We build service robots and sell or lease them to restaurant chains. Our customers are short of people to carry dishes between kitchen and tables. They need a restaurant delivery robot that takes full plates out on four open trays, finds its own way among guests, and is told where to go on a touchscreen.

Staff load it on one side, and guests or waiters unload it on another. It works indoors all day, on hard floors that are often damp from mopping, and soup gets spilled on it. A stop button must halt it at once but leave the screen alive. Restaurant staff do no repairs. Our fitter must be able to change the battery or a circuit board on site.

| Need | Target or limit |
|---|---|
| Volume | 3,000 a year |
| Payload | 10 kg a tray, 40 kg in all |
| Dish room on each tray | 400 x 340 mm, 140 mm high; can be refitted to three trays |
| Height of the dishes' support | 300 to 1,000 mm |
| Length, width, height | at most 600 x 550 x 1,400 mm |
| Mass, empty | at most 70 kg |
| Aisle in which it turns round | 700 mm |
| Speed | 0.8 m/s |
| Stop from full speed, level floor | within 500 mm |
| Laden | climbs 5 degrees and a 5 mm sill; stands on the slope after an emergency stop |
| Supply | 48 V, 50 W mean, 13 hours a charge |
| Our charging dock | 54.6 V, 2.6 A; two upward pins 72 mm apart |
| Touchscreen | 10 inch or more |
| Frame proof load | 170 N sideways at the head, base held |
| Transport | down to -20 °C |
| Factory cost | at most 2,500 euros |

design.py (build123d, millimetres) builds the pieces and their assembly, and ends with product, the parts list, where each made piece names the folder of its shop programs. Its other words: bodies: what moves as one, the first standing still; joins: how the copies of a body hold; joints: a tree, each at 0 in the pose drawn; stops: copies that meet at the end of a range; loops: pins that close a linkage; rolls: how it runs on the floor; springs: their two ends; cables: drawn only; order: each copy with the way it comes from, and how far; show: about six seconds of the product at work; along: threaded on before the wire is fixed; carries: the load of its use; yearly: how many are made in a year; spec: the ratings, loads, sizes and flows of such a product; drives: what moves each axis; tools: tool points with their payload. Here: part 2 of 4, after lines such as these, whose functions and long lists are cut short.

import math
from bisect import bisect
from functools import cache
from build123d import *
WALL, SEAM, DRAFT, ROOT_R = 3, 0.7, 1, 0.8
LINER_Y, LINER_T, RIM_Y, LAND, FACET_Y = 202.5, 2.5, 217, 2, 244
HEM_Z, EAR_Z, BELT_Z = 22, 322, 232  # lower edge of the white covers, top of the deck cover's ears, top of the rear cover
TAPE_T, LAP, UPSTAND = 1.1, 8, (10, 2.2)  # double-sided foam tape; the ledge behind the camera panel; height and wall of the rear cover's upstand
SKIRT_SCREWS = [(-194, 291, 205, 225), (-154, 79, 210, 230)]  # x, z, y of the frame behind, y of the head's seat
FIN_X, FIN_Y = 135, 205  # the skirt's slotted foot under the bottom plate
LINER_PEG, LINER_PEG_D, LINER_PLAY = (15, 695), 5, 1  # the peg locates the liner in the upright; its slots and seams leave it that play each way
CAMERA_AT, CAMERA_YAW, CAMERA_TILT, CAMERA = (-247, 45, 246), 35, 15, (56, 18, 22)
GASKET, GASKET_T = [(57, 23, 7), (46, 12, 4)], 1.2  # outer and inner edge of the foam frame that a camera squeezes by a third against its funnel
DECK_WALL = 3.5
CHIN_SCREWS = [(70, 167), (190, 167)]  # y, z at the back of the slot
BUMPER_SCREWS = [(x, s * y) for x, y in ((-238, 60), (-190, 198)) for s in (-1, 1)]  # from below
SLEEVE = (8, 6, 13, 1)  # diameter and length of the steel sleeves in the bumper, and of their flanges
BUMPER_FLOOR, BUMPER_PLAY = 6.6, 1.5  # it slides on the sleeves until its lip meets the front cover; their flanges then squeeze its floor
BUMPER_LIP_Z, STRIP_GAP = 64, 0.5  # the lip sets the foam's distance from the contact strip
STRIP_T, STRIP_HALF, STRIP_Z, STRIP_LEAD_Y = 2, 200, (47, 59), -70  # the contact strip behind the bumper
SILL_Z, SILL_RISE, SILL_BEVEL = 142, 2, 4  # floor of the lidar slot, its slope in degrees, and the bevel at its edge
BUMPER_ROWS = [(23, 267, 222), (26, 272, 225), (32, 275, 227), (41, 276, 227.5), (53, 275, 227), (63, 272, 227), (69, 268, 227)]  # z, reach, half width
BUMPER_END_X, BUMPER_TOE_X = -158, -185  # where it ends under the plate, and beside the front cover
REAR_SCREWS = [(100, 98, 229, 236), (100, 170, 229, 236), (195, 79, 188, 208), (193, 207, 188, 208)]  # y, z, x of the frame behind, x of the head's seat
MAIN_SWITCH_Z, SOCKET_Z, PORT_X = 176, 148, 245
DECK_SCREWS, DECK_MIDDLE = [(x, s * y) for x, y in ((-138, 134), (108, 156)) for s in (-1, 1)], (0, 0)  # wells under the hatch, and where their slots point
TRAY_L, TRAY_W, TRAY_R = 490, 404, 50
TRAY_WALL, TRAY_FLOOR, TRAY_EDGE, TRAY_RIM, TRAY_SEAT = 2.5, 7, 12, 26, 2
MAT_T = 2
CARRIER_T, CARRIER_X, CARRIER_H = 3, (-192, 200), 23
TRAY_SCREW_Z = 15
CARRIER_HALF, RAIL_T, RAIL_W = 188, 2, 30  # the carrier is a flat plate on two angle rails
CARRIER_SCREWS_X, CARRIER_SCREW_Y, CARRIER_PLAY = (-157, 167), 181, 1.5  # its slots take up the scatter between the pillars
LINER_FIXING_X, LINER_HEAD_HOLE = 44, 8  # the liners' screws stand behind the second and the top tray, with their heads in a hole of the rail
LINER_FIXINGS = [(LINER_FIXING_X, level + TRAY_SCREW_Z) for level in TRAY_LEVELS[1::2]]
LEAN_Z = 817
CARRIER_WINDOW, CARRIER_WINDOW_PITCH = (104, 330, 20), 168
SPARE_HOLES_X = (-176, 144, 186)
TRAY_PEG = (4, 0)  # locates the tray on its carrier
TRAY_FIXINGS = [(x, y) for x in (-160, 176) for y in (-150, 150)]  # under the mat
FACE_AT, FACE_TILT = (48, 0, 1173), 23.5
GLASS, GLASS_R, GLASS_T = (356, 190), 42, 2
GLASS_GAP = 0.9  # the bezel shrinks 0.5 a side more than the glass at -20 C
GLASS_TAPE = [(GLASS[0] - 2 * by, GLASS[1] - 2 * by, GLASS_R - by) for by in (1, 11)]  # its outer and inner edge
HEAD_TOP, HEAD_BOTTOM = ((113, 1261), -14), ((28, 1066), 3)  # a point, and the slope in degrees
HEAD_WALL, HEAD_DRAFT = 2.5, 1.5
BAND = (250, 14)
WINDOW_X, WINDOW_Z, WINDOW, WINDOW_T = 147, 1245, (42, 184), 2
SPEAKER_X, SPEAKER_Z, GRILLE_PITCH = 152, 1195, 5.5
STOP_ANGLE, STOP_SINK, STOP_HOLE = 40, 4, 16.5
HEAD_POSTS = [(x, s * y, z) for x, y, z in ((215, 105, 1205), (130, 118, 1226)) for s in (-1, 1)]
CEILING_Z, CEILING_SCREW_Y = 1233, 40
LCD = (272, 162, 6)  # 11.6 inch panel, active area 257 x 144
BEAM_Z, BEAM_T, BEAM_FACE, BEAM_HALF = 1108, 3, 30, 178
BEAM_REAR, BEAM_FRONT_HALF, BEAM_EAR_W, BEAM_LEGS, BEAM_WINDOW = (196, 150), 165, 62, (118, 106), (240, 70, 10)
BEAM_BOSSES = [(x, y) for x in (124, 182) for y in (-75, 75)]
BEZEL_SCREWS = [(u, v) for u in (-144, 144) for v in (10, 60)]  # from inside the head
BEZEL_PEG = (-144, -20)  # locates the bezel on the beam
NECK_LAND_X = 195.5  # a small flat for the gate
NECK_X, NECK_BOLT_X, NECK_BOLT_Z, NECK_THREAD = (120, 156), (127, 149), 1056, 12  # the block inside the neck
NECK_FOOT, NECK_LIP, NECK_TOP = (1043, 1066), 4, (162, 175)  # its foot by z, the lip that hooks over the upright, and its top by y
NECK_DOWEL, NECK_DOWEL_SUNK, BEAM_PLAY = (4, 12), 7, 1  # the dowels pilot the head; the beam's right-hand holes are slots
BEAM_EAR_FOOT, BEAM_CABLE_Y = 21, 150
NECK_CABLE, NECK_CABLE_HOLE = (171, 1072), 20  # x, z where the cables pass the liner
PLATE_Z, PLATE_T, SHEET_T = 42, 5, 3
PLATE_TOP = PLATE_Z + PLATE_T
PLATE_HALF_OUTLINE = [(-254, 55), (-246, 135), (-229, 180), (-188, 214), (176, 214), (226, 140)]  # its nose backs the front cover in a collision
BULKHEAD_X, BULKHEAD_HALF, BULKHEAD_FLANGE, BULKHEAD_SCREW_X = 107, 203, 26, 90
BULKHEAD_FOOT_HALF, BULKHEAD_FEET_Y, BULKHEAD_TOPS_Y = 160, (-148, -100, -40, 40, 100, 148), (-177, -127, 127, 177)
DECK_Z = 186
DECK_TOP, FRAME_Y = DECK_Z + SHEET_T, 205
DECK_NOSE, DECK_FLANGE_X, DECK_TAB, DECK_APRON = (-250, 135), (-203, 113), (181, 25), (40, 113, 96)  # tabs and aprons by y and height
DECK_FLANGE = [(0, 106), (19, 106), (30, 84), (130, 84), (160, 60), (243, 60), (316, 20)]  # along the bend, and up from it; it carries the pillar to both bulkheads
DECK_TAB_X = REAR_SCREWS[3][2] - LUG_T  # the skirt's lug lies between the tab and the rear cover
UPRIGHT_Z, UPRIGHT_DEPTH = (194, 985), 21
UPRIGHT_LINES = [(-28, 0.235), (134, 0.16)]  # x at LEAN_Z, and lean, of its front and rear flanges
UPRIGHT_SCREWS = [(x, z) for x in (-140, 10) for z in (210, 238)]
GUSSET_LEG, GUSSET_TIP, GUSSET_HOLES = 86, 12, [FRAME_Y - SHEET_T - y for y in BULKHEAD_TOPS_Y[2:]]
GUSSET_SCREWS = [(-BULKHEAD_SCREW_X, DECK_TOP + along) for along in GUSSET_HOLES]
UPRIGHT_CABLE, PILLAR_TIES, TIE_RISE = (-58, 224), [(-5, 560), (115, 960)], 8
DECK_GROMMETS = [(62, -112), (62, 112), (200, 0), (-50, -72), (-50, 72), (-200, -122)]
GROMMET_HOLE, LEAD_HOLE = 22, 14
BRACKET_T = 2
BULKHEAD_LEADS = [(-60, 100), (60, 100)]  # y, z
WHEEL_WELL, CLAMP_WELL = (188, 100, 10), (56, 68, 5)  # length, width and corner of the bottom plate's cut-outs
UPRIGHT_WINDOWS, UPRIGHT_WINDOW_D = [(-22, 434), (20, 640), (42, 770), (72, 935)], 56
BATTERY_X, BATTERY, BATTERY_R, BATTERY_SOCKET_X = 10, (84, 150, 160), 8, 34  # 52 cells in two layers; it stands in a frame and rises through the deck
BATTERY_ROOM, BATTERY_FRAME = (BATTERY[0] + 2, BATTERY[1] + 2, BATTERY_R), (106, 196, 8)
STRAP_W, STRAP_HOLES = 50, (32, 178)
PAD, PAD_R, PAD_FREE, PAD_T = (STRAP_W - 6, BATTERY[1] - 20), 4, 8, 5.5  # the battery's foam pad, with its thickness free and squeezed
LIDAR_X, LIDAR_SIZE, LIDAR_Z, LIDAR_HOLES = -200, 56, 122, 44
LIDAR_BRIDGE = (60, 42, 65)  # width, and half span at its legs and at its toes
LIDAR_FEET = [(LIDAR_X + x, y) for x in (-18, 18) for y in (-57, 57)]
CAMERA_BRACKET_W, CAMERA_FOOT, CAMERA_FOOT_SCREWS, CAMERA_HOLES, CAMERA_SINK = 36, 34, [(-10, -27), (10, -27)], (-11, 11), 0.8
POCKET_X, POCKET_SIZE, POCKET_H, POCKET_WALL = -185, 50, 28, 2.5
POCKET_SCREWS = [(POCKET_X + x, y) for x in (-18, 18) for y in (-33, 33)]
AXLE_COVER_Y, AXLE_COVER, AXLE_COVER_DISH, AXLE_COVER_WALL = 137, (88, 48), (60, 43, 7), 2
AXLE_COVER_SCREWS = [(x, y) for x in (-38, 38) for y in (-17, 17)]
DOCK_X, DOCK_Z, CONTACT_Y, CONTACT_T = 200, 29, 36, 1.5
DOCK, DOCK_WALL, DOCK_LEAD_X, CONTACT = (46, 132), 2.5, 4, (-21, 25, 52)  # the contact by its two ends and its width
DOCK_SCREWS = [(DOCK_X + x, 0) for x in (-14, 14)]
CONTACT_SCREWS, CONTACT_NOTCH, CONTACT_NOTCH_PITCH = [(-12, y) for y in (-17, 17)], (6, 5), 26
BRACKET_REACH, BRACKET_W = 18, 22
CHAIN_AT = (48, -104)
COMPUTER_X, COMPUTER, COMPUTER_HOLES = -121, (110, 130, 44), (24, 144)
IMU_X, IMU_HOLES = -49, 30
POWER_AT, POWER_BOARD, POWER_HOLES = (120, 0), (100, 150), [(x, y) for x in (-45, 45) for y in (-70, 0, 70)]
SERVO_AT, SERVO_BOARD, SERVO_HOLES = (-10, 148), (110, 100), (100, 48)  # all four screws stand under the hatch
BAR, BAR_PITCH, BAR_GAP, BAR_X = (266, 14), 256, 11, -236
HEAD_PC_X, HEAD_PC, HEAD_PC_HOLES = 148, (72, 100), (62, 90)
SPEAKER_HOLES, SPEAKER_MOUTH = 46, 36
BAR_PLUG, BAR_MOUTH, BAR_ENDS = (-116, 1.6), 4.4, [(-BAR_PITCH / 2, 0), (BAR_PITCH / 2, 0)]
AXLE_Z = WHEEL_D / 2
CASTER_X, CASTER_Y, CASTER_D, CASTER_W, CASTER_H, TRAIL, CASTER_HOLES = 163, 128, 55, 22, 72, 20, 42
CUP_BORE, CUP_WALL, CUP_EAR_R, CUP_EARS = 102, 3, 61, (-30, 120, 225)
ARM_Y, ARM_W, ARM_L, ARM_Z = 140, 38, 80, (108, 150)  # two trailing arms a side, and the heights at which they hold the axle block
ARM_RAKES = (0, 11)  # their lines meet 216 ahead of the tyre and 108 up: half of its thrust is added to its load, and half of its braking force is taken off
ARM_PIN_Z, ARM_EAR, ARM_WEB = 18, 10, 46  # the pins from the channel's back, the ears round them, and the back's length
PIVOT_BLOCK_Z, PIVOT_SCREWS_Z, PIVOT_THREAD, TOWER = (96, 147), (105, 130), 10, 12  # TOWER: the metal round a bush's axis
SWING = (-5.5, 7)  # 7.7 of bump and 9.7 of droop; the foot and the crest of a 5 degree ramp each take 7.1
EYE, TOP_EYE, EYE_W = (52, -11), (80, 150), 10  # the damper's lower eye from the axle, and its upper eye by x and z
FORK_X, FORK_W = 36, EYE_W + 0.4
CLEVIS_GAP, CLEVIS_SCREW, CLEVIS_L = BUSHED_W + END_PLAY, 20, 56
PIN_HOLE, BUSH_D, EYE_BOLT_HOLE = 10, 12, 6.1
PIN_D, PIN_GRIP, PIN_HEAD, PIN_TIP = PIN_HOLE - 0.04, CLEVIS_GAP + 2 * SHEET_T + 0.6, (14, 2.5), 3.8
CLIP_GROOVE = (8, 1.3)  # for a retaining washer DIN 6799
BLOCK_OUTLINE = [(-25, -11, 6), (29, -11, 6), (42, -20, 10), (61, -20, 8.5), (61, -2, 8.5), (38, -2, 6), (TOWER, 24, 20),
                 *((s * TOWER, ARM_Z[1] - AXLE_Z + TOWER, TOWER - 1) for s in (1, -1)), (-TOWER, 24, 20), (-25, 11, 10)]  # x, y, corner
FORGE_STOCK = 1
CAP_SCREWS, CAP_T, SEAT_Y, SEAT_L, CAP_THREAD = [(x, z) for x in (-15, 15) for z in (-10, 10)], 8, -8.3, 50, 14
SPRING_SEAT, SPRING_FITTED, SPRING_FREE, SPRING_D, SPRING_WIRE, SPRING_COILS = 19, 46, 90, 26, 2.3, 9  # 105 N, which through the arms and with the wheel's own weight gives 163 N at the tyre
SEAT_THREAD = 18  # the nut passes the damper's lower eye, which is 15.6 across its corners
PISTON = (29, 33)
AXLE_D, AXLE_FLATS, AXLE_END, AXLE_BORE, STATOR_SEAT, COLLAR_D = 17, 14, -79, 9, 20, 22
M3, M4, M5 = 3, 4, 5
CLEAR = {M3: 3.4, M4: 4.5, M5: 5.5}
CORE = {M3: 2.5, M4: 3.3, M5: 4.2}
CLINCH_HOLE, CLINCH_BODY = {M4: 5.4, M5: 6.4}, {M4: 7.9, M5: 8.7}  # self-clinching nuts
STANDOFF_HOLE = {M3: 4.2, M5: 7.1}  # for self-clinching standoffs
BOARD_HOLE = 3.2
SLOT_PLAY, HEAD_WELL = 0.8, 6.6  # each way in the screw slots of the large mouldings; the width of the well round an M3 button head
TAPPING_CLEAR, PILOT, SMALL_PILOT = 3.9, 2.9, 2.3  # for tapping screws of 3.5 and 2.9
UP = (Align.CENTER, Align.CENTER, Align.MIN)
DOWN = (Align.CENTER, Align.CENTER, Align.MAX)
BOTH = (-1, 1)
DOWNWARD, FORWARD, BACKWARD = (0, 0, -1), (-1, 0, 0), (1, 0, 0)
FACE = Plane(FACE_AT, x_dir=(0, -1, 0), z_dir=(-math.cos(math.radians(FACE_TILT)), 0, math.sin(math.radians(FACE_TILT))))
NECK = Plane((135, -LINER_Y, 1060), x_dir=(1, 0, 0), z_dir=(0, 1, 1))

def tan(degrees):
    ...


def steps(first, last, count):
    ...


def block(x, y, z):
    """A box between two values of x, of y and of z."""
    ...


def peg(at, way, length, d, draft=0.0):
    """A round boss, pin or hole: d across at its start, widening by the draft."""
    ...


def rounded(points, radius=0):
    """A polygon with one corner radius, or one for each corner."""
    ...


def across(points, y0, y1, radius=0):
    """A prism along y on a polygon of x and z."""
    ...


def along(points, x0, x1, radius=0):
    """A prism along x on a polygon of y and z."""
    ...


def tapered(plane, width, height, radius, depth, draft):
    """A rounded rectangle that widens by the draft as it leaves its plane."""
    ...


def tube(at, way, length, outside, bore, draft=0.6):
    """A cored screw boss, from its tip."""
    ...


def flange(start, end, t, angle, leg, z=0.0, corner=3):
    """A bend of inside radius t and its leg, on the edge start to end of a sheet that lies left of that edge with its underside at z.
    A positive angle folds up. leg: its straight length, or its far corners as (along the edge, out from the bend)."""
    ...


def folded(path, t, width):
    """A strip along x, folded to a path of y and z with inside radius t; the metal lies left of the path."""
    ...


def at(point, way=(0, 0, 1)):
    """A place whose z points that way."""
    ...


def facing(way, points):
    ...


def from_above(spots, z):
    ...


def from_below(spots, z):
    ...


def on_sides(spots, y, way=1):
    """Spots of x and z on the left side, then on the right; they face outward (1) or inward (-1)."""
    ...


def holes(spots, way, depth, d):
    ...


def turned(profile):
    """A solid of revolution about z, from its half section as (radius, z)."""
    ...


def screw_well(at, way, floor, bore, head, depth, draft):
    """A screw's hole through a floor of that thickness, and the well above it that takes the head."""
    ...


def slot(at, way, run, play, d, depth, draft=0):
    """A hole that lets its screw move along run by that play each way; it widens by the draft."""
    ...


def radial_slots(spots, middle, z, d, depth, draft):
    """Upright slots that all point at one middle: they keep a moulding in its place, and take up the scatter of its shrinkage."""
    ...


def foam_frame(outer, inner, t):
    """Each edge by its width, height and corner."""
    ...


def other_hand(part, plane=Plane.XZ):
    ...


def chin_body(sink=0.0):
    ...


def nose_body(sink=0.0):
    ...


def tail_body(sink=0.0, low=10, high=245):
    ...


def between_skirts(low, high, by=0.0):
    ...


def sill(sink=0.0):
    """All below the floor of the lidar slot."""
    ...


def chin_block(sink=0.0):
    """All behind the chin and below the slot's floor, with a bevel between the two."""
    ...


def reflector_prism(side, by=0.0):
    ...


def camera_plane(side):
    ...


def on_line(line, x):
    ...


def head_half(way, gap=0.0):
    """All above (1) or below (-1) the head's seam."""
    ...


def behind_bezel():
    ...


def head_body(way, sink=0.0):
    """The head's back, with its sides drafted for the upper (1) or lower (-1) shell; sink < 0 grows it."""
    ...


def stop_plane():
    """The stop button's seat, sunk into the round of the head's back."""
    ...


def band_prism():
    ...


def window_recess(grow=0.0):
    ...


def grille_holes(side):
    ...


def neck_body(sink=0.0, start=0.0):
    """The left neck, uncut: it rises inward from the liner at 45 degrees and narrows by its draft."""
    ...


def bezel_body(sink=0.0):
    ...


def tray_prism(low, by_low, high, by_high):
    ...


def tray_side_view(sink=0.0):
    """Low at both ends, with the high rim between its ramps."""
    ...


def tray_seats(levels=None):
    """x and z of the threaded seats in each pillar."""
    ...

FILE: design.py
def make_camera_gasket():
    return foam_frame(*GASKET, GASKET_T)


@cache
def make_left_reflector():
    with BuildPart() as p:
        add(reflector_prism(-1, 0.3))
        add(nose_body(-0.6), mode=Mode.INTERSECT)
        add(nose_body(1.15), mode=Mode.SUBTRACT)
    return p.part


def make_right_reflector():
    return other_hand(make_left_reflector())


def lidar_bay(grow=0.0):
    """The opening round the lidar; it is open to the rear."""
    x, half = LIDAR_X - LIDAR_SIZE / 2 - 2 - grow, LIDAR_SIZE / 2 + 2 + grow
    return Solid.extrude(Face(rounded([(x, -half, 100), (-90, -half - 2, 100), (-90, half + 2, 100), (x, half, 100)], [4 + grow, 0, 0, 4 + grow])), (0, 0, 100))


@cache
def make_front_cover():
    back = -BULKHEAD_X
    with BuildPart() as p:
        add(chin_block())
        add(between_skirts(PLATE_Z + 1, 160), mode=Mode.INTERSECT)
        add(block((back, 100), (-260, 260), (0, 200)), mode=Mode.SUBTRACT)
        add(chin_block(WALL), mode=Mode.SUBTRACT)
        add(block((back - WALL, back), (-224, 224), (SILL_Z + 4, DECK_Z - 1)))  # back of the slot
        add((lidar_bay(3) & sill(-3)).cut(sill(1), block((back - 1, 0), (-99, 99), (0, 300))))  # lip round the lidar
        add(lidar_bay(), mode=Mode.SUBTRACT)
        add(peg((-270, STRIP_LEAD_Y, sum(STRIP_Z) / 2), (1, 0, 0), 20, 5), mode=Mode.SUBTRACT)
        add([peg((back, s * y, z), (-1, 0, 0), WALL, CLEAR[M4]) for y, z in CHIN_SCREWS for s in BOTH], mode=Mode.SUBTRACT)
    return p.part


def bumper_outline(z, reach, half):
    depth = reach + BUMPER_END_X
    points = [Vector(BUMPER_END_X - depth * abs(math.cos(t)) ** 0.66, half * math.copysign(abs(math.sin(t)) ** 0.66, t), z) for t in (math.pi / 2 * math.sin(math.pi / 2 * u) * 0.6 + math.pi / 2 * u * 0.4 for u in steps(-1, 1, 25)) if abs(t) > 0.3 or abs(t) < 1e-9]
    return Wire([Edge.make_spline(points), Edge.make_line(points[-1], points[0])])


@cache
def make_bumper():
    with BuildPart() as p:
        add(Solid.make_loft([bumper_outline(*row) for row in BUMPER_ROWS]))
        add(chin_body(-0.03) & block((-300, 0), (-230, 230), (PLATE_Z, 80)), mode=Mode.SUBTRACT)
        add(chin_body(-STRIP_T - STRIP_GAP) & block((-300, 0), (-230, 230), (PLATE_Z, BUMPER_LIP_Z)), mode=Mode.SUBTRACT)  # room for the contact strip, under the lip
        add(block((BUMPER_TOE_X, 0), (-235, 235), (PLATE_Z, 80)), mode=Mode.SUBTRACT)
        add(Solid.extrude(Face(rounded([(-226, -188, 0), (-140, -194, 0), (-140, 194, 0), (-226, 188, 0)], [62, 0, 0, 62])), (0, 0, 60)), mode=Mode.SUBTRACT)
        for sunk, d in ((0, SLEEVE[0]), (BUMPER_FLOOR, SLEEVE[2])):
            add([slot((x, y, PLATE_Z - sunk), DOWNWARD, BACKWARD, BUMPER_PLAY, d + 0.6, 20, DRAFT) for x, y in BUMPER_SCREWS], mode=Mode.SUBTRACT)
    return p.part


def rear_wells():
    wells = [screw_well((frame, s * y, z), (1, 0, 0), seat - frame, CLEAR[M4], 8.6, 30, DRAFT) for y, z, frame, seat in REAR_SCREWS for s in BOTH]
    return wells + [screw_well((PORT_X - WALL, 0, z), (1, 0, 0), WALL, d, d + 5, 9, 10) for z, d in ((MAIN_SWITCH_Z, 16.2), (SOCKET_Z, 12.2))]


def upstand():
    """It steps in from the rear cover's top edge and rises behind the deck cover, so that the seam drains outward."""
    (height, wall), face, width = UPSTAND, DECK_WALL + SEAM, (SEAM - RIM_Y, RIM_Y - SEAM)
    step = tail_body(1) & block((150, 300), width, (BELT_Z - wall, BELT_Z))
    rise = tail_body(face, 160, 350) & block((150, 300), width, (BELT_Z - 1, BELT_Z + height))
    return [solid.cut(tail_body(face + wall, 160, 350)) for solid in (step, rise)]


@cache
def make_rear_cover():
    with BuildPart() as room:
        add(tail_body(WALL))
        add([peg((frame, s * y, z), (1, 0, 0), 50, 12, DRAFT) for y, z, frame, seat in REAR_SCREWS for s in BOTH], mode=Mode.SUBTRACT)
        add(tapered(Plane((PORT_X - WALL, 0, (MAIN_SWITCH_Z + SOCKET_Z) / 2), x_dir=(0, 1, 0), z_dir=(1, 0, 0)), 26, 56, 12, 9, 20), mode=Mode.SUBTRACT)
    with BuildPart() as p:
        add(tail_body())
        add(block((150, 300), (SEAM - RIM_Y, RIM_Y - SEAM), (HEM_Z, BELT_Z)), mode=Mode.INTERSECT)
        add(room.part, mode=Mode.SUBTRACT)
        add(upstand())
        add(rear_wells(), mode=Mode.SUBTRACT)
        add(along([(-92, 10), (92, 10), (70, 40), (-70, 40)], 200, 300, [0, 0, 14, 14]), mode=Mode.SUBTRACT)  # the dock's foot passes here
    return p.part


# ================================================================ trays
def tray_room(wall):
    """The hollow under the floor and in the rim; it is open at the sides, where the rails lie under the lip."""
    sides = across([(CARRIER_X[0] - 1, -1), (CARRIER_X[1] + 1, -1), (CARRIER_X[1] + 0.5, 30), (CARRIER_X[0] - 0.5, 30)], -215, 215)
    return (tray_prism(-1, wall, TRAY_RIM, wall + 0.5).fuse(sides) & tray_side_view(wall)).cut(tray_prism(TRAY_FLOOR - wall, 9.7 - wall, TRAY_RIM + 2, 8.2 - wall))


def carrier_screws():
    return [(x, s * CARRIER_SCREW_Y) for s in BOTH for x in CARRIER_SCREWS_X]


def tray_wells():
    return [well for rise, d, draft in ((0, CLEAR[M3], 0), (TRAY_SEAT, HEAD_WELL, 2)) for well in radial_slots(TRAY_FIXINGS, TRAY_PEG, CARRIER_T + rise, d, 6, draft)]


@cache
def make_tray():
    rib = lambda at: [(at - 0.7, CARRIER_T), (at + 0.7, CARRIER_T), (at + 0.8, TRAY_FLOOR - 2), (at - 0.8, TRAY_FLOOR - 2)]
    with BuildPart() as room:
        add(tray_room(TRAY_WALL))
        add([across(rib(x), -193, 193) for x in range(-184, 201, 54)], mode=Mode.SUBTRACT)  # ribs and bosses
        add([along(rib(y), -250, 250) for y in (-120, -40, 40, 120)], mode=Mode.SUBTRACT)
        add([peg((*TRAY_PEG, 0), (0, 0, 1), 8, 4.6, DRAFT), *radial_slots(TRAY_FIXINGS, TRAY_PEG, CARRIER_T, 10, 6, 2)], mode=Mode.SUBTRACT)
    with BuildPart() as p:
        add(tray_prism(0, 0, TRAY_RIM + 1, 0.5))
        add(tray_side_view(), mode=Mode.INTERSECT)
        add(tray_prism(TRAY_FLOOR, 9.6, TRAY_RIM + 2, 8.2), mode=Mode.SUBTRACT)
        add(room.part, mode=Mode.SUBTRACT)
        add(tray_wells(), mode=Mode.SUBTRACT)
        add([peg((x, y, TRAY_FLOOR - TRAY_WALL + 0.9), DOWNWARD, 1, 11, 30) for x, y in carrier_screws()], mode=Mode.SUBTRACT)  # room for the screws' heads
    return p.part


@cache
def make_mat():
    with BuildPart() as p:
        add(tray_prism(0, 10.2, MAT_T, 10.4))
        with BuildSketch(Plane.XY.offset(MAT_T)):  # chevrons against slipping
            for x in range(-190, 150, 22):
                Polygon((x, 0), (x + 60, -170), (x + 63, -170), (x + 3, 0), (x + 63, 170), (x + 60, 170), align=None)
        extrude(amount=-0.4, mode=Mode.SUBTRACT)
    return p.part


# ================================================================ head
def post_wells(grow=0.0):
    return [peg((x, y, z - WALL + grow * WALL / 2), (0, 0, -1), 170, 11 + 2 * grow, 0.6) for x, y, z in HEAD_POSTS]


def neck_holes():
    """The head is lowered over the neck blocks; the cables pass behind them."""
    (front, rear), inner = NECK_X, NECK_TOP[0] - 2
    corners = [(front - 2, inner), (rear + 2, inner), (180, 175), (180, 187), (front - 2, 185)]
    return [Solid.extrude(Face(rounded([(x, s * y, 1050) for x, y in corners], 2)), (0, 0, 70)) for s in BOTH]


def stop_dish(grow=0.0):
    plane = stop_plane()
    return peg(plane.origin - plane.z_dir * grow, plane.z_dir, 13, 30 + 0.7 * grow, 52)

@cache
def upper_head_moulding():
    with BuildPart() as room:
        add(head_body(1, HEAD_WALL))
        add([window_recess(HEAD_WALL), stop_dish(HEAD_WALL)], mode=Mode.SUBTRACT)
        add([tube((WINDOW_X, s * CEILING_SCREW_Y, CEILING_Z), (0, 0, 1), 15, 6, SMALL_PILOT) for s in BOTH], mode=Mode.SUBTRACT)
        add([tube(post, (0, 0, 1), 36, 7, PILOT) for post in HEAD_POSTS], mode=Mode.SUBTRACT)
    with BuildPart() as p:
        add(head_body(1))
        add(behind_bezel(), mode=Mode.INTERSECT)
        add(head_half(1, 0.25), mode=Mode.INTERSECT)
        add(room.part, mode=Mode.SUBTRACT)
        add([window_recess(), stop_dish(), band_prism()], mode=Mode.SUBTRACT)
        add([peg((WINDOW_X, y, WINDOW_Z), (0, 0, -1), 4, 14) for y in (-22, 0, 22)], mode=Mode.SUBTRACT)
        add([*grille_holes(-1), *grille_holes(1)], mode=Mode.SUBTRACT)
    return p.part


def make_upper_head_shell():
    with BuildPart() as p:
        add(upper_head_moulding())
        with Locations(stop_plane()):
            Hole(STOP_HOLE / 2, 4)  # takes a 16 mm panel button
    return p.part


@cache
def make_lower_head_shell():
    with BuildPart() as p:
        add(head_body(-1))
        add(behind_bezel(), mode=Mode.INTERSECT)
        add(head_half(-1, 0.25), mode=Mode.INTERSECT)
        add(head_body(-1, HEAD_WALL), mode=Mode.SUBTRACT)
        add([post & head_body(-1, 1) for post in (*post_wells(2), *(peg((x, y, BEAM_Z), (0, 0, -1), 50, 7, 0.6) for x, y in BEAM_BOSSES))])
        add([*post_wells(), *neck_holes(), band_prism()], mode=Mode.SUBTRACT)
        add(holes(HEAD_POSTS, (0, 0, -1), 4, TAPPING_CLEAR), mode=Mode.SUBTRACT)
        add([peg((x, y, BEAM_Z), (0, 0, -1), BEAM_Z - on_line(HEAD_BOTTOM, x) - 4, PILOT, -0.55) for x, y in BEAM_BOSSES], mode=Mode.SUBTRACT)
    return p.part


def bezel_wells():
    """They core the bosses from the front, down to the screws' pilots."""
    return [peg((u, v, 12 - BEAM_FACE), (0, 0, 1), BEAM_FACE, TAPPING_CLEAR, 0.6) for u, v in BEZEL_SCREWS]


@cache
def make_bezel():
    """In the plane of the glass: x across, y up, z toward the guest."""
    with BuildPart() as p:
        add(bezel_body())
        add(bezel_body(HEAD_WALL), mode=Mode.SUBTRACT)
        add([tube((u, v, -BEAM_FACE), (0, 0, 1), BEAM_FACE - 3.5, 7.4, PILOT) for u, v in BEZEL_SCREWS])
        add(peg((*BEZEL_PEG, -BEAM_FACE - 4), (0, 0, 1), BEAM_FACE + 0.5, 4, 0.6))
        with BuildSketch(Plane.XY.offset(-GLASS_T - TAPE_T)):
            RectangleRounded(*(side + 2 * GLASS_GAP for side in GLASS), GLASS_R + GLASS_GAP)
        extrude(amount=5, mode=Mode.SUBTRACT)
        with BuildSketch():
            RectangleRounded(LCD[0] + 2, LCD[1] + 2, 1)
        extrude(amount=-8, mode=Mode.SUBTRACT)
        add(bezel_wells(), mode=Mode.SUBTRACT)
    return p.part


def make_display_tape():
    """A closed frame that holds and seals the glass, and takes up in shear what the bezel grows and shrinks."""
    return foam_frame(*GLASS_TAPE, TAPE_T)


@cache
def left_neck_in_place():
    return neck_body().cut(neck_body(HEAD_WALL + 0.3, -2)).cut(head_body(-1, -SEAM)).cut(block((NECK_LAND_X, 250), (-250, 0), (1000, 1200)))


@cache
def make_left_neck():
    """Along its own axis."""
    with BuildPart() as p:
        add(NECK.to_local_coords(left_neck_in_place()))
    return p.part


def make_right_neck():
    return other_hand(make_left_neck(), Plane.YZ)


@cache
def make_indicator_lens():
    """On the inside of the head's back: x across, y up, z to the rear."""
    with BuildPart() as p:
        with BuildSketch():
            RectangleRounded(BAND[0] - 0.3, BAND[1] - 0.3, 6.35)
        extrude(amount=HEAD_WALL + 0.3)
        with BuildSketch():  # flange and bosses for the light bar
            with Locations((0, -2.5)):
                RectangleRounded(BAND[0] + 22, BAND[1] + 5, 3)
        extrude(amount=-1.5)
        add([tube((s * BAR_PITCH / 2, 0, -BAR_GAP), (0, 0, 1), BAR_GAP - 1.5, 6, SMALL_PILOT) for s in BOTH])
    return p.part


@cache
def make_ceiling_window():
    with BuildPart() as p:
        with BuildSketch():
            RectangleRounded(WINDOW[0] - 1, WINDOW[1] - 1, 13.5)
        extrude(amount=WINDOW_T)
    return p.part


# ================================================================ chassis
CORNERS = [(sx * CASTER_X, sy * CASTER_Y, math.degrees(math.atan2(sy, sx)) - 45) for sx in BOTH for sy in BOTH]  # x, y and turn of each caster's cup


def polar(radius, degrees):
    return radius * math.cos(math.radians(degrees)), radius * math.sin(math.radians(degrees))


def grid(size, at=(0, 0)):
    return [(at[0] + sx * size[0] / 2, at[1] + sy * size[1] / 2) for sx in BOTH for sy in BOTH]


def cup_screws():
    return [(x + dx, y + dy) for x, y, turn in CORNERS for dx, dy in (polar(CUP_EAR_R, turn + ear) for ear in CUP_EARS)]


def bulkhead_screws(rows):
    return [(s * BULKHEAD_SCREW_X, y) for s in BOTH for y in rows]


def axle_cover_screws():
    return [(x, s * AXLE_COVER_Y + y) for s in BOTH for x, y in AXLE_COVER_SCREWS]


def bracket_places():
    """The four angles that the skirts and the rear cover are screwed to; y is the way their faces look."""
    (x, _, frame, _), (y, _, back, _) = SKIRT_SCREWS[1], REAR_SCREWS[2]
    return [Pos(x, s * frame, PLATE_TOP) * Rot(0, 0, 90 - 90 * s) for s in BOTH] + [Pos(back, s * y, PLATE_TOP) * Rot(0, 0, -90) for s in BOTH]


def bracket_screws():
    return [tuple((place * Pos(0, -BRACKET_REACH, 0)).position)[:2] for place in bracket_places()]


def strap_screws():
    return grid(STRAP_HOLES, (BATTERY_X, 0))


def imu_screws():
    return [(IMU_X, s * IMU_HOLES / 2) for s in BOTH]


def dock_leads():
    return [(DOCK_X + DOCK_LEAD_X, s * CONTACT_Y) for s in BOTH]


def make_bottom_plate():
    half = PLATE_HALF_OUTLINE
    with BuildPart() as p:
        with BuildSketch(Plane.XY.offset(PLATE_Z)):
            Polygon(*((x, -y) for x, y in half), *half[::-1], align=None)
            fillet(vertices(), 40)
            with Locations(*[(x, y) for x, y, turn in CORNERS]):
                Circle(CUP_BORE / 2, mode=Mode.SUBTRACT)
            with GridLocations(0, 2 * max(y for x, y in half), 1, 2):
                RectangleRounded(*WHEEL_WELL, mode=Mode.SUBTRACT)
            with GridLocations(0, 2 * (ARM_Y + 8), 1, 2):
                RectangleRounded(*CLAMP_WELL, mode=Mode.SUBTRACT)
            with Locations((POCKET_X, 0)):
                RectangleRounded(POCKET_SIZE + 2 * ROOT_R, POCKET_SIZE + 2 * ROOT_R, 5, mode=Mode.SUBTRACT)
        extrude(amount=PLATE_T)
        with Locations(*from_above(dock_leads(), PLATE_TOP)):
            Hole(LEAD_HOLE / 2, PLATE_T)
        with Locations(*from_above([*cup_screws(), *bulkhead_screws(BULKHEAD_FEET_Y), *bracket_screws()], PLATE_TOP)):
            Hole(CLEAR[M5] / 2, PLATE_T)
        with Locations(*from_above([*BUMPER_SCREWS, *strap_screws(), *LIDAR_FEET], PLATE_TOP)):
            Hole(M5 / 2, PLATE_T)
        with Locations(*from_above([*POCKET_SCREWS, *axle_cover_screws(), *DOCK_SCREWS, CHAIN_AT, (FIN_X, -FIN_Y), (FIN_X, FIN_Y)], PLATE_TOP)):
            Hole(M4 / 2, PLATE_T)
    return p.part


def suspension_screws():
    """y and z of the screws that hold the pivot blocks on the front bulkhead, and the dampers' clevises on the rear one."""
    return [(s * ARM_Y, z) for s in BOTH for z in sorted({*PIVOT_SCREWS_Z, TOP_EYE[1] - CLEVIS_SCREW, TOP_EYE[1] + CLEVIS_SCREW})]


def make_bulkhead():
    """As the front one stands, with its flanges to the rear; the rear one is the same, turned round."""
    x, toe = -BULKHEAD_X, BULKHEAD_FLANGE - BULKHEAD_X
    path = [(toe, DECK_Z), (x, DECK_Z), (x, PLATE_TOP), (toe, PLATE_TOP)]
    with BuildPart() as p:
        add(folded(path, SHEET_T, 2 * BULKHEAD_HALF).rotate(Axis.Z, -90))
        with Locations(*[(x, s * (BULKHEAD_FOOT_HALF + 30), PLATE_TOP) for s in BOTH]):  # room for the tyres
            Box(60, 60, 2 * SHEET_T + 1, align=UP, mode=Mode.SUBTRACT)
        with Locations(*from_below([(-BULKHEAD_SCREW_X, y) for y in BULKHEAD_FEET_Y], PLATE_TOP), *from_above([(-BULKHEAD_SCREW_X, y) for y in BULKHEAD_TOPS_Y], DECK_Z)):
            Hole(CLINCH_HOLE[M5] / 2, SHEET_T)
        with Locations(*facing(FORWARD, [(x, y, z) for y, z in suspension_screws()])):
            Hole(CLEAR[M5] / 2, SHEET_T)
        with Locations(*facing(FORWARD, [(x, s * y, z) for y, z in CHIN_SCREWS for s in BOTH])):
            Hole(CLINCH_HOLE[M4] / 2, SHEET_T)
        with Locations(*facing(FORWARD, [(x, y, z) for y, z in BULKHEAD_LEADS])):
            Hole(GROMMET_HOLE / 2, SHEET_T)
    return p.part


def camera_back(side):
    return camera_plane(side).offset(-CAMERA[2] - CAMERA_SINK)


def camera_height():
    """Up the bracket's leaning leg, from the deck to the camera's middle."""
    return (camera_back(1).origin.Z - DECK_TOP) / camera_back(1).y_dir.Z


def camera_bracket_place(side):
    """On the deck, where the plane of the camera's back meets it; y points the way the camera looks."""
    return Pos(camera_back(side).from_local_coords((0, -camera_height()))) * Rot(0, 0, 90 - side * CAMERA_YAW)


def camera_bracket_screws():
    return [tuple((camera_bracket_place(s) * Pos(x, y, 0)).position)[:2] for s in BOTH for x, y in CAMERA_FOOT_SCREWS]


def board_posts():
    return [*((POWER_AT[0] + x, POWER_AT[1] + y) for x, y in POWER_HOLES), *(spot for s in BOTH for spot in grid(SERVO_HOLES, (SERVO_AT[0], s * SERVO_AT[1])))]


def cover_nuts():
    """For the skirts and the rear cover, on the deck's flanges; they face outward."""
    spots = [*((frame, y, z) for y, z, frame, seat in REAR_SCREWS[:2]), (DECK_TAB_X, *REAR_SCREWS[3][:2])]
    return on_sides([SKIRT_SCREWS[0][:2]], FRAME_Y) + facing(BACKWARD, [(x, s * y, z) for x, y, z in spots for s in BOTH])


def make_deck():
    """A shelf with a side flange for each upright, and two tabs and two aprons for the rear cover. Main switch and socket stand between the aprons."""
    t, bend, relief = SHEET_T, 2 * SHEET_T, 4
    side, tab_x, apron_x = FRAME_Y - bend, DECK_TAB_X - bend, REAR_SCREWS[0][2] - bend
    (front, rear), (tab_y, tab_h), (apron_in, apron_out, apron_h) = DECK_FLANGE_X, DECK_TAB, DECK_APRON
    half = [DECK_NOSE, (front - relief, side - relief), (front, side - relief), (front, side), (rear, side), (rear, side - relief), (rear + relief, side - relief), (rear + relief, FRAME_Y),
            (tab_x, FRAME_Y), (tab_x, tab_y), (tab_x - relief, tab_y), (tab_x - relief, tab_y - relief), (tab_x + 14, tab_y - relief), (apron_x - 8, apron_out), (apron_x, apron_out),
            (apron_x, apron_in), (apron_x - relief, apron_in)]
    with BuildPart() as p:
        with BuildSketch(Plane.XY.offset(DECK_Z)):
            Polygon(*((x, -y) for x, y in half), *half[::-1], align=None)
            with Locations((BATTERY_X, 0)):
                RectangleRounded(*BATTERY_ROOM, mode=Mode.SUBTRACT)
        extrude(amount=t)
        add(flange((front, -side), (rear, -side), t, 90, DECK_FLANGE, DECK_Z))
        add(flange((rear, side), (front, side), t, 90, [(rear - front - s, h) for s, h in DECK_FLANGE[::-1]], DECK_Z))
        add([*flange((tab_x, -FRAME_Y), (tab_x, -tab_y), t, 90, tab_h, DECK_Z), *flange((tab_x, tab_y), (tab_x, FRAME_Y), t, 90, tab_h, DECK_Z)])
        add([*flange((apron_x, -apron_out), (apron_x, -apron_in), t, -90, apron_h, DECK_Z), *flange((apron_x, apron_in), (apron_x, apron_out), t, -90, apron_h, DECK_Z)])
        for d, places in (
                (GROMMET_HOLE, from_above(DECK_GROMMETS, DECK_TOP)),
                (GROMMET_HOLE + 8, on_sides([UPRIGHT_CABLE], FRAME_Y)),
                (CLINCH_HOLE[M5], on_sides(UPRIGHT_SCREWS, FRAME_Y) + from_above(strap_screws(), DECK_TOP)),
                (CLEAR[M5], on_sides(GUSSET_SCREWS, FRAME_Y) + from_above(bulkhead_screws(BULKHEAD_TOPS_Y), DECK_TOP)),
                (CLINCH_HOLE[M4], cover_nuts()),
                (STANDOFF_HOLE[M3], from_above([*board_posts(), *((BAR_X, y) for y, _ in BAR_ENDS)], DECK_TOP)),
                (M3, from_above([*imu_screws(), *camera_bracket_screws(), *grid(COMPUTER_HOLES, (COMPUTER_X, 0)), *DECK_SCREWS], DECK_TOP))):
            with Locations(*places):
                Hole(d / 2, t)
    return p.part


def upright_edge(line, way):
    """Both ends of the web's front (1) or rear (-1) edge, where its bend begins."""
    x, lean = line
    return [(x + lean * (z - LEAN_Z) + way * 2 * SHEET_T * math.hypot(1, lean), z) for z in UPRIGHT_Z]


@cache
def make_left_upright():
    """Seen from outside: x to the rear, y up, z outward from the deck's flange."""
    t, high, top = SHEET_T, UPRIGHT_Z[1], NECK_FOOT[1]
    front, rear = upright_edge(UPRIGHT_LINES[0], 1), upright_edge(UPRIGHT_LINES[1], -1)
    horn = [(rear[1][0] - 4, high), (NECK_X[1] + 2, high + 40), (NECK_X[1] + 2, top), (NECK_X[0] - 6, top), (NECK_X[0] - 60, high)]
    with BuildPart() as p:
        with BuildSketch():
            Polygon(front[0], *rear, *horn, front[1], align=None)
        extrude(amount=t)
        add([*flange(front[1], front[0], t, 90, UPRIGHT_DEPTH - 2 * t), *flange(*rear, t, 90, UPRIGHT_DEPTH - 2 * t)])
        for d, spots in (
                (UPRIGHT_WINDOW_D, UPRIGHT_WINDOWS),
                (GROMMET_HOLE, [UPRIGHT_CABLE]),
                (STANDOFF_HOLE[M5], tray_seats()),
                (CLEAR[M5], [*UPRIGHT_SCREWS, *GUSSET_SCREWS, *((x, NECK_BOLT_Z) for x in NECK_BOLT_X)]),
                (LINER_PEG_D + 0.2, [LINER_PEG]),
                (M3, LINER_FIXINGS)):
            with Locations(*from_above(spots, t)):
                Hole(d / 2, t)
    return p.part


def make_right_upright():
    return other_hand(make_left_upright(), Plane.YZ)


def make_gusset():
    """It braces a pillar's foot on the deck, over the front bulkhead. Its legs are alike, so one piece serves both sides."""
    t, bend, leg, tip, row = SHEET_T, 2 * SHEET_T, GUSSET_LEG, GUSSET_TIP, BULKHEAD_X - BULKHEAD_SCREW_X
    with BuildPart() as p:
        with BuildSketch():
            Polygon((tip, bend), (leg, bend), (leg, tip), (tip, leg), (bend, leg), (bend, tip), align=None)
        extrude(amount=t)
        add([*flange((tip, bend), (leg, bend), t, 90, BULKHEAD_FLANGE - bend), *flange((bend, leg), (bend, tip), t, 90, BULKHEAD_FLANGE - bend)])
        with Locations(*facing((0, -1, 0), [(along, 0, row) for along in GUSSET_HOLES]), *facing(FORWARD, [(0, along, row) for along in GUSSET_HOLES])):
            Hole(CLINCH_HOLE[M5] / 2, t)
    return p.part


def make_cover_bracket():
    height, edge = SKIRT_SCREWS[1][1] - PLATE_TOP, 8
    with BuildPart() as p:
        add(folded([(-BRACKET_REACH - edge, 0), (0, 0), (0, height + edge)], SHEET_T, BRACKET_W))
        with Locations((0, -BRACKET_REACH, SHEET_T)):
            Hole(CLINCH_HOLE[M5] / 2, SHEET_T)
        with Locations(at((0, 0, height), (0, 1, 0))):
            Hole(CLINCH_HOLE[M4] / 2, SHEET_T)
    return p.part


def hat(width, half, toe, height, t):
    """A bridge of thin sheet, by the half span and the height under it."""
    return folded([(-toe, 0), (-half, 0), (-half, height), (half, height), (half, 0), (toe, 0)], t, width)


STRAP_RISE = PLATE_TOP + BATTERY[2] + PAD_T - DECK_TOP


def make_battery_strap():
    with BuildPart() as p:
        add(hat(STRAP_W, BATTERY_ROOM[1] / 2, STRAP_HOLES[1] / 2 + 8, STRAP_RISE, SHEET_T))
        with Locations(*from_above(grid(STRAP_HOLES), SHEET_T)):
            Hole(CLEAR[M5] / 2, SHEET_T)
    return p.part


def make_battery_frame():
    with BuildPart() as p:
        with BuildSketch():
            RectangleRounded(*BATTERY_FRAME)
            RectangleRounded(*BATTERY_ROOM, mode=Mode.SUBTRACT)
            with GridLocations(*STRAP_HOLES, 2, 2):
                Circle(CLEAR[M5] / 2, mode=Mode.SUBTRACT)
        extrude(amount=PLATE_T)
    return p.part


def make_lidar_bracket():
    top = LIDAR_Z - PLATE_TOP
    with BuildPart() as p:
        add(hat(*LIDAR_BRIDGE, top - BRACKET_T, BRACKET_T))
        with Locations(*from_above([(x - LIDAR_X, y) for x, y in LIDAR_FEET], BRACKET_T)):
            Hole(CLEAR[M5] / 2, BRACKET_T)
        with Locations(Plane.XY.offset(top)), GridLocations(LIDAR_HOLES, LIDAR_HOLES, 2, 2):
            Hole(CLEAR[M3] / 2, BRACKET_T)
    return p.part


def make_camera_bracket():
    leg = Plane.XZ.rotated((CAMERA_TILT, 0, 0))
    top = leg.from_local_coords((0, camera_height() + 7))
    with BuildPart() as p:
        add(folded([(-CAMERA_FOOT, 0), (0, 0), (top.Y, top.Z)], BRACKET_T, CAMERA_BRACKET_W))
        with Locations(*from_above(CAMERA_FOOT_SCREWS, BRACKET_T)):
            Hole(CLEAR[M3] / 2, BRACKET_T)
        with Locations(leg.offset(BRACKET_T)), Locations(*[(x, camera_height()) for x in CAMERA_HOLES]):
            Hole(CLEAR[M3] / 2, BRACKET_T)
    return p.part


@cache
def make_left_rail():
    """An angle that is screwed to one pillar; it has the holes for every level."""
    t, (front, rear) = RAIL_T, CARRIER_X
    edge, leg, length = 2 * t - TRAY_W / 2, CARRIER_H - t, rear - front
    with BuildPart() as p:
        with BuildSketch():
            with Locations((front, edge)):
                Rectangle(length, RAIL_W - 2 * t, align=Align.MIN)
        extrude(amount=-t)
        add(flange((front, edge), (rear, edge), t, 90, [(0, leg - 10), (22, leg), (length - 12, leg), (length, leg - 5)], -t))
        for d, places in (
                (CLINCH_HOLE[M4], from_above(carrier_screws()[:2], 0)),
                (CLEAR[M5], facing((0, -1, 0), [(x, -TRAY_W / 2, TRAY_SCREW_Z) for x, z in tray_seats()])),
                (LINER_HEAD_HOLE, facing((0, -1, 0), [(LINER_FIXING_X, -TRAY_W / 2, TRAY_SCREW_Z)])),
                (CLEAR[M4], facing((0, -1, 0), [(x, -TRAY_W / 2, TRAY_SCREW_Z - 2) for x in SPARE_HOLES_X]))):
            with Locations(*places):
                Hole(d / 2, t)
    return p.part


def make_right_rail():
    return other_hand(make_left_rail())


def make_tray_carrier():
    t, (front, rear) = CARRIER_T, CARRIER_X
    with BuildPart() as p:
        with BuildSketch():
            with Locations(((front + rear) / 2, 0)):
                RectangleRounded(rear - front, 2 * CARRIER_HALF, 5)
                with GridLocations(CARRIER_WINDOW_PITCH, 0, 2, 1):
                    RectangleRounded(*CARRIER_WINDOW, mode=Mode.SUBTRACT)
            with Locations(*carrier_screws()):
                SlotCenterToCenter(2 * CARRIER_PLAY, CLEAR[M4], rotation=90, mode=Mode.SUBTRACT)
        extrude(amount=t)
        with Locations(*from_above(TRAY_FIXINGS, t)):
            Hole(M3 / 2, t)
        with Locations((*TRAY_PEG, t)):
            Hole(CLEAR[M5] / 2, t)
    return p.part


def neck_block_section():
    """y and z, for the right side: a foot whose lip lies on the upright's top edge, an arm at 45 degrees, and a post that carries the beam."""
    (low, seat), (inner, outer), lip_y, lip_z = NECK_FOOT, NECK_TOP, FRAME_Y + SHEET_T, NECK_FOOT[1] + NECK_LIP
    heel, shoulder = FRAME_Y - 8, LINER_Y - 1
    return [(FRAME_Y, low), (FRAME_Y, seat), (lip_y, seat), (lip_y, lip_z), (shoulder, lip_z), (outer, lip_z + shoulder - outer), (outer, BEAM_Z - 1), (outer - 1, BEAM_Z),
            (inner + 1, BEAM_Z), (inner, BEAM_Z - 1), (inner, low + heel - inner), (heel, low)]


def neck_tops(side):
    """x and y of the two screws and of the dowel in the top of a neck block."""
    return [(x, side * sum(NECK_TOP) / 2) for x in (*NECK_BOLT_X, sum(NECK_X) / 2)]


def neck_block_holes():
    return facing((0, 1, 0), [(x, FRAME_Y, NECK_BOLT_Z) for x in NECK_BOLT_X]) + from_above(neck_tops(1)[:2], BEAM_Z)


def make_neck_block():
    r, depth = NECK_DOWEL[0] / 2, NECK_DOWEL_SUNK + 1
    with BuildPart() as p:
        with BuildSketch(Plane.YZ.offset(NECK_X[0])):
            Polygon(*neck_block_section(), align=None)
        extrude(amount=NECK_X[1] - NECK_X[0])
        with Locations(*neck_block_holes()):
            CounterBoreHole(CORE[M5] / 2, M5 / 2, NECK_THREAD, NECK_THREAD + 2)
        add(Pos(*neck_tops(1)[2], BEAM_Z) * turned([(0, 0), (r, 0), (r, -depth), (0, -depth - r * tan(31))]), mode=Mode.SUBTRACT)
    return p.part


def beam_cables():
    return [(NECK_CABLE[0], s * BEAM_CABLE_Y) for s in BOTH]

def make_head_beam():
    """A shelf with a leaning face for the bezel, a wing for each neck block, and an ear for each speaker."""
    t, angle, face = BEAM_T, 90 + FACE_TILT, FACE.offset(-BEAM_FACE)
    front = face.origin.X + (BEAM_Z - face.origin.Z) * tan(FACE_TILT) + 2 * t * tan(angle / 2)
    side, wide, (a, b) = BEAM_HALF - 2 * t, BEAM_FRONT_HALF, (SPEAKER_X + s * BEAM_EAR_W / 2 for s in BOTH)
    foot, relief, height = b - BEAM_EAR_FOOT, 4, BEAM_LEGS[1]
    ear = [(a - foot, height - 44), (a - foot, height), (BEAM_EAR_FOOT, height)]
    half = [(front, wide), (NECK_X[0] - 16, wide), (NECK_X[0] - 3, BEAM_HALF), (foot - relief, BEAM_HALF), (foot - relief, side - relief), (foot, side - relief), (foot, side), (b, side), (b, wide), BEAM_REAR]
    sizes = (CLEAR[M5], CLEAR[M5], NECK_DOWEL[0] + 0.2)
    with BuildPart() as p:
        with BuildSketch(Plane.XY.offset(BEAM_Z)):
            Polygon(*((x, -y) for x, y in half), *half[::-1], align=None)
            for left, right, d in zip(neck_tops(-1), neck_tops(1), sizes):
                with Locations(left):
                    Circle(d / 2, mode=Mode.SUBTRACT)
                with Locations(right):
                    SlotCenterToCenter(2 * BEAM_PLAY, d, rotation=90, mode=Mode.SUBTRACT)
        extrude(amount=t)
        add(flange((front, wide), (front, -wide), t, angle, BEAM_LEGS[0], BEAM_Z, 8))
        add([*flange((foot, -side), (b, -side), t, 90, ear, BEAM_Z, 8), *flange((b, side), (foot, side), t, 90, [(BEAM_EAR_FOOT - s, h) for s, h in ear[::-1]], BEAM_Z, 8)])
        with BuildSketch(face):
            with Locations((0, 10)):
                RectangleRounded(*BEAM_WINDOW)
        extrude(amount=-t, mode=Mode.SUBTRACT)
        for d, places in (
                (SPEAKER_MOUTH, on_sides([(SPEAKER_X, SPEAKER_Z)], BEAM_HALF)),
                (GROMMET_HOLE, from_above([*beam_cables(), *(post[:2] for post in HEAD_POSTS[2:])], BEAM_Z + t)),
                (CLEAR[M4], [face.location * Pos(BEZEL_PEG)]),
                (STANDOFF_HOLE[M3], from_above(grid(HEAD_PC_HOLES, (HEAD_PC_X, 0)), BEAM_Z + t)),
                (TAPPING_CLEAR, from_above(BEAM_BOSSES, BEAM_Z + t) + [face.location * Pos(spot) for spot in BEZEL_SCREWS]),
                (M3, on_sides([(SPEAKER_X + s * SPEAKER_HOLES / 2, SPEAKER_Z) for s in BOTH], BEAM_HALF))):
            with Locations(*places):
                Hole(d / 2, t)
    return p.part


def roots(part):
    """The level inside corners, where walls and bosses stand on a floor."""
    return [edge for edge in part.edges() if edge.bounding_box().size.Z < 0.1 and edge.is_interior]


def floor_pocket_body(sink=0.0):
    return tapered(Plane.XY.offset(-sink), POCKET_SIZE - 2 * sink, POCKET_SIZE - 2 * sink, 5.5 - sink, POCKET_H, -2)


def make_floor_pocket():
    """Open to the floor; its flange lies under the bottom plate."""
    with BuildPart() as p:
        with BuildSketch():
            RectangleRounded(POCKET_SIZE + 6, POCKET_SIZE + 6, 4)
            RectangleRounded(POCKET_SIZE - 4, POCKET_SIZE + 28, 4)
            with Locations((POCKET_SIZE / 2 + 8, 0)):
                RectangleRounded(22, 28, 3)
        extrude(amount=-POCKET_WALL)
        add(floor_pocket_body())
        add(floor_pocket_body(POCKET_WALL), mode=Mode.SUBTRACT)
        fillet(roots(p.part), ROOT_R)
        with Locations(*[(x - POCKET_X, y) for x, y in POCKET_SCREWS]):
            Hole(CLEAR[M4] / 2, POCKET_WALL)
    return p.part


def axle_cover_room(grow=0.0):
    length, width, depth = AXLE_COVER_DISH
    return tapered(Plane.XY.offset(-grow), length + 2 * grow, width + 2 * grow, 2.5 + grow, -depth, -3)


def make_axle_cover():
    with BuildPart() as p:
        with BuildSketch():
            RectangleRounded(*AXLE_COVER, 4)
        extrude(amount=-AXLE_COVER_WALL)
        add(axle_cover_room(AXLE_COVER_WALL))
        add(axle_cover_room(), mode=Mode.SUBTRACT)
        fillet(roots(p.part), ROOT_R)
        with Locations(*AXLE_COVER_SCREWS):
            Hole(CLEAR[M4] / 2, AXLE_COVER_WALL)
    return p.part


def contact_screws():
    return [(DOCK_X + x, s * CONTACT_Y + y) for s in BOTH for x, y in CONTACT_SCREWS]


def dock_body(sink=0.0):
    return tapered(Plane.XY.offset(sink), DOCK[0] - 2 * sink, DOCK[1] - 2 * sink, 4.5 - sink, PLATE_Z - DOCK_Z, DRAFT)


def make_dock_carrier():
    """An open box under the rear of the bottom plate."""
    height = PLATE_Z - DOCK_Z
    with BuildPart() as p:
        add(dock_body())
        add(dock_body(DOCK_WALL), mode=Mode.SUBTRACT)
        for spots, top, boss, bore in ((DOCK_SCREWS, height, 9, CLEAR[M4]), (contact_screws(), height - 1, 6.2, SMALL_PILOT)):
            add([peg((x - DOCK_X, y, top), DOWNWARD, top - 1, boss, DRAFT) for x, y in spots])
            add([peg((x - DOCK_X, y, 0), (0, 0, 1), height, bore, 0.55) for x, y in spots], mode=Mode.SUBTRACT)
        fillet(roots(p.part), ROOT_R)
        with Locations(*[(x - DOCK_X, y, DOCK_WALL) for x, y in dock_leads()]):  # the leads are soldered to the contacts here
            Hole(6, DOCK_WALL)
    return p.part


def make_dock_contact():
    front, rear, width = CONTACT
    with BuildPart() as p:
        with BuildSketch():
            with Locations(((front + rear) / 2, 0)):
                Rectangle(rear - front, width)
            with Locations(*CONTACT_SCREWS):
                Circle(BOARD_HOLE / 2, mode=Mode.SUBTRACT)
            with Locations((front, 0)), GridLocations(0, CONTACT_NOTCH_PITCH, 1, 2):
                RectangleRounded(2 * CONTACT_NOTCH[0], CONTACT_NOTCH[1], 1, mode=Mode.SUBTRACT)
        extrude(amount=CONTACT_T)
        add(flange((rear, -width / 2), (rear, width / 2), CONTACT_T, 40, 8))  # rides up on the dock's pins
    return p.part


# ================================================================ suspension
DAMPER_FOOT = Vector(EYE[0], 0, AXLE_Z + EYE[1])
DAMPER_TOP = Vector(TOP_EYE[0], 0, TOP_EYE[1])
DAMPER_L = (DAMPER_TOP - DAMPER_FOOT).length
DAMPER_WAY = (DAMPER_TOP - DAMPER_FOOT).normalized()
BLOCK_PINS = [(0, z - AXLE_Z) for z in ARM_Z]
PIVOTS = [(-reach, z - rise) for z, (reach, rise) in zip(ARM_Z, (polar(ARM_L, rake) for rake in ARM_RAKES))]  # x and z of the arms' pins in the pivot block
PIVOT_PINS = [(x, z - AXLE_Z) for x, z in PIVOTS]


def damper_travel(degrees):
    """How far the damper lengthens when the lower arm turns about y; the upper arm tilts the axle block."""
    (lower, upper), tower = (Vector(x, 0, z) for x, z in PIVOTS), ARM_Z[1] - ARM_Z[0]
    pin = lower + Vector(ARM_L, 0, 0).rotate(Axis.Y, degrees)
    span = upper - pin
    tilt = math.degrees(math.acos((span.length ** 2 + tower ** 2 - ARM_L ** 2) / (2 * span.length * tower))) - span.get_angle(Vector(0, 0, 1))
    return (DAMPER_TOP - pin - (DAMPER_FOOT - Vector(0, 0, ARM_Z[0])).rotate(Axis.Y, tilt)).length - DAMPER_L


def block_forging():
    """x to the rear, y up, z across; the axle is the origin."""
    with BuildPart() as p:
        with BuildSketch():
            add(Face(rounded([corner[:2] for corner in BLOCK_OUTLINE], [corner[2] for corner in BLOCK_OUTLINE])))
        extrude(amount=ARM_W / 2 + FORGE_STOCK, taper=3)
        mirror(about=Plane.XY)
    return p.part


def make_axle_block():
    half = ARM_W / 2
    with BuildPart() as p:
        add(block_forging())
        split(bisect_by=Plane.XY.offset(half), keep=Keep.BOTTOM)
        split(bisect_by=Plane.XY.offset(-half))
        with BuildSketch():  # seat for the cap, and slot for the axle's flats
            for width, top in ((SEAT_L, SEAT_Y), (AXLE_FLATS, AXLE_D / 2)):
                with Locations((0, top)):
                    Rectangle(width, ARM_W, align=(Align.CENTER, Align.MAX))
        extrude(amount=half, both=True, mode=Mode.SUBTRACT)
        with BuildSketch(Plane.XZ):  # fork for the damper's eye
            with Locations((FORK_X, 0)):
                RectangleRounded(ARM_W, FORK_W, 3, align=(Align.MIN, Align.CENTER))
        extrude(amount=ARM_W, both=True, mode=Mode.SUBTRACT)
        with Locations(*from_above(BLOCK_PINS, half), *from_below(BLOCK_PINS, -half)):
            CounterSinkHole(BUSH_D / 2, BUSH_D / 2 + 0.5, half, 90)
        with Locations((*EYE, half)):
            Hole(EYE_BOLT_HOLE / 2, ARM_W)
        with Locations(*facing((0, -1, 0), [(x, SEAT_Y, z) for x, z in CAP_SCREWS])):
            CounterBoreHole(CORE[M5] / 2, M5 / 2, CAP_THREAD, CAP_THREAD + 3)
    return p.part


def make_pivot_block():
    """On the front bulkhead, in the frame of the axle block."""
    half, back, (low, high) = ARM_W / 2, SHEET_T - BULKHEAD_X, PIVOT_BLOCK_Z
    with BuildPart() as p:
        with BuildSketch():
            with Locations((back, low - AXLE_Z)):
                Rectangle(TOWER - ARM_L - back, high - low, align=Align.MIN)
        extrude(amount=half, both=True)
        with Locations(*from_above(PIVOT_PINS, half), *from_below(PIVOT_PINS, -half)):
            CounterSinkHole(BUSH_D / 2, BUSH_D / 2 + 0.5, half, 90)
        with Locations(*facing(FORWARD, [(back, z - AXLE_Z, 0) for z in PIVOT_SCREWS_Z])):
            CounterBoreHole(CORE[M5] / 2, M5 / 2, PIVOT_THREAD, PIVOT_THREAD + 2)
    return p.part


def make_swing_arm():
    """A short channel with long cheeks: its back on z = 0, its two pins along y."""
    t, half, end, reach = SHEET_T, CLEVIS_GAP / 2 - SHEET_T, ARM_WEB / 2, (ARM_L - ARM_WEB) / 2 + ARM_EAR
    low, high = (ARM_PIN_Z - 2 * t + s * ARM_EAR for s in BOTH)
    cheek = [(-reach, low), (-reach, high), (ARM_WEB + reach, high), (ARM_WEB + reach, low)]
    with BuildPart() as p:
        with BuildSketch():
            Rectangle(ARM_WEB, 2 * half)
        extrude(amount=t)
        add([*flange((-end, -half), (end, -half), t, 90, cheek, corner=ARM_EAR - 1), *flange((end, half), (-end, half), t, 90, cheek, corner=ARM_EAR - 1)])
        with Locations(*on_sides([(s * ARM_L / 2, ARM_PIN_Z) for s in BOTH], CLEVIS_GAP / 2 + t)):
            Hole(PIN_HOLE / 2, t)
    return p.part


def make_axle_cap():
    with BuildPart() as p:
        with BuildSketch():
            RectangleRounded(SEAT_L - 3, ARM_W - 1, 4)
            with Locations(*CAP_SCREWS):
                Circle(CLEAR[M5] / 2, mode=Mode.SUBTRACT)
        extrude(amount=CAP_T)
    return p.part


def make_clevis():
    """Its back on z = 0, the pin along y."""
    t, reach, end = SHEET_T, BULKHEAD_X - SHEET_T - TOP_EYE[0], CLEVIS_L / 2
    half, leg = CLEVIS_GAP / 2 - t, reach + 12 - 2 * t
    ear = [(0, 10), (end - 9, leg), (end + 9, leg), (CLEVIS_L, 10)]
    with BuildPart() as p:
        with BuildSketch():
            Rectangle(CLEVIS_L, 2 * half)
            with GridLocations(2 * CLEVIS_SCREW, 0, 2, 1):
                Circle(CLINCH_HOLE[M5] / 2, mode=Mode.SUBTRACT)
        extrude(amount=t)
        add([*flange((-end, -half), (end, -half), t, 90, ear, corner=6), *flange((end, half), (-end, half), t, 90, ear, corner=6)])
        with Locations(*on_sides([(0, reach)], CLEVIS_GAP / 2 + t)):
            Hole(PIN_HOLE / 2, t)
    return p.part


def make_pivot_pin():
    """The head's seat is z = 0."""
    (head_d, head_t), (groove_d, groove_w), length = PIN_HEAD, CLIP_GROOVE, PIN_GRIP + PIN_TIP
    with BuildPart() as p:
        with BuildSketch(Plane.XZ):
            Rectangle(PIN_D / 2, length, align=Align.MIN)
            Rectangle(head_d / 2, head_t, align=(Align.MIN, Align.MAX))
            with Locations((groove_d / 2, PIN_GRIP)):
                Rectangle(PIN_D, groove_w, align=Align.MIN, mode=Mode.SUBTRACT)
        revolve(axis=Axis.Z)
        chamfer(p.edges().sort_by(Axis.Z)[-1], 0.8)
        with Locations((0, 0, length)):  # centre hole
            Cone(0, 1.15, 2, align=DOWN, mode=Mode.SUBTRACT)
    return p.part


def make_bush():
    with BuildPart() as p:
        add(turned([(5, -12), (BUSH_D / 2, -12), (BUSH_D / 2, 0), (9, 0), (9, 1), (5, 1)]))
    return p.part


def make_damper_body():
    """The lower eye is the origin, and the rod leaves along z."""
    (bottom, top), r = (face + damper_travel(end) for face, end in zip(PISTON, SWING)), SEAT_THREAD / 2
    with BuildPart() as p:
        add(turned([(0, 4), (4, 4), (4, 13), (r - 0.6, 13), (r, 13.6), (r, SPRING_SEAT), (9.5, SPRING_SEAT), (9.5, top + 2.5), (3.05, top + 2.5), (3.05, top), (6, top), (6, bottom), (0, bottom)]))
        Cylinder(6, EYE_W, rotation=(90, 0, 0))
        Cylinder(EYE_BOLT_HOLE / 2, EYE_W, rotation=(90, 0, 0), mode=Mode.SUBTRACT)
    return p.part
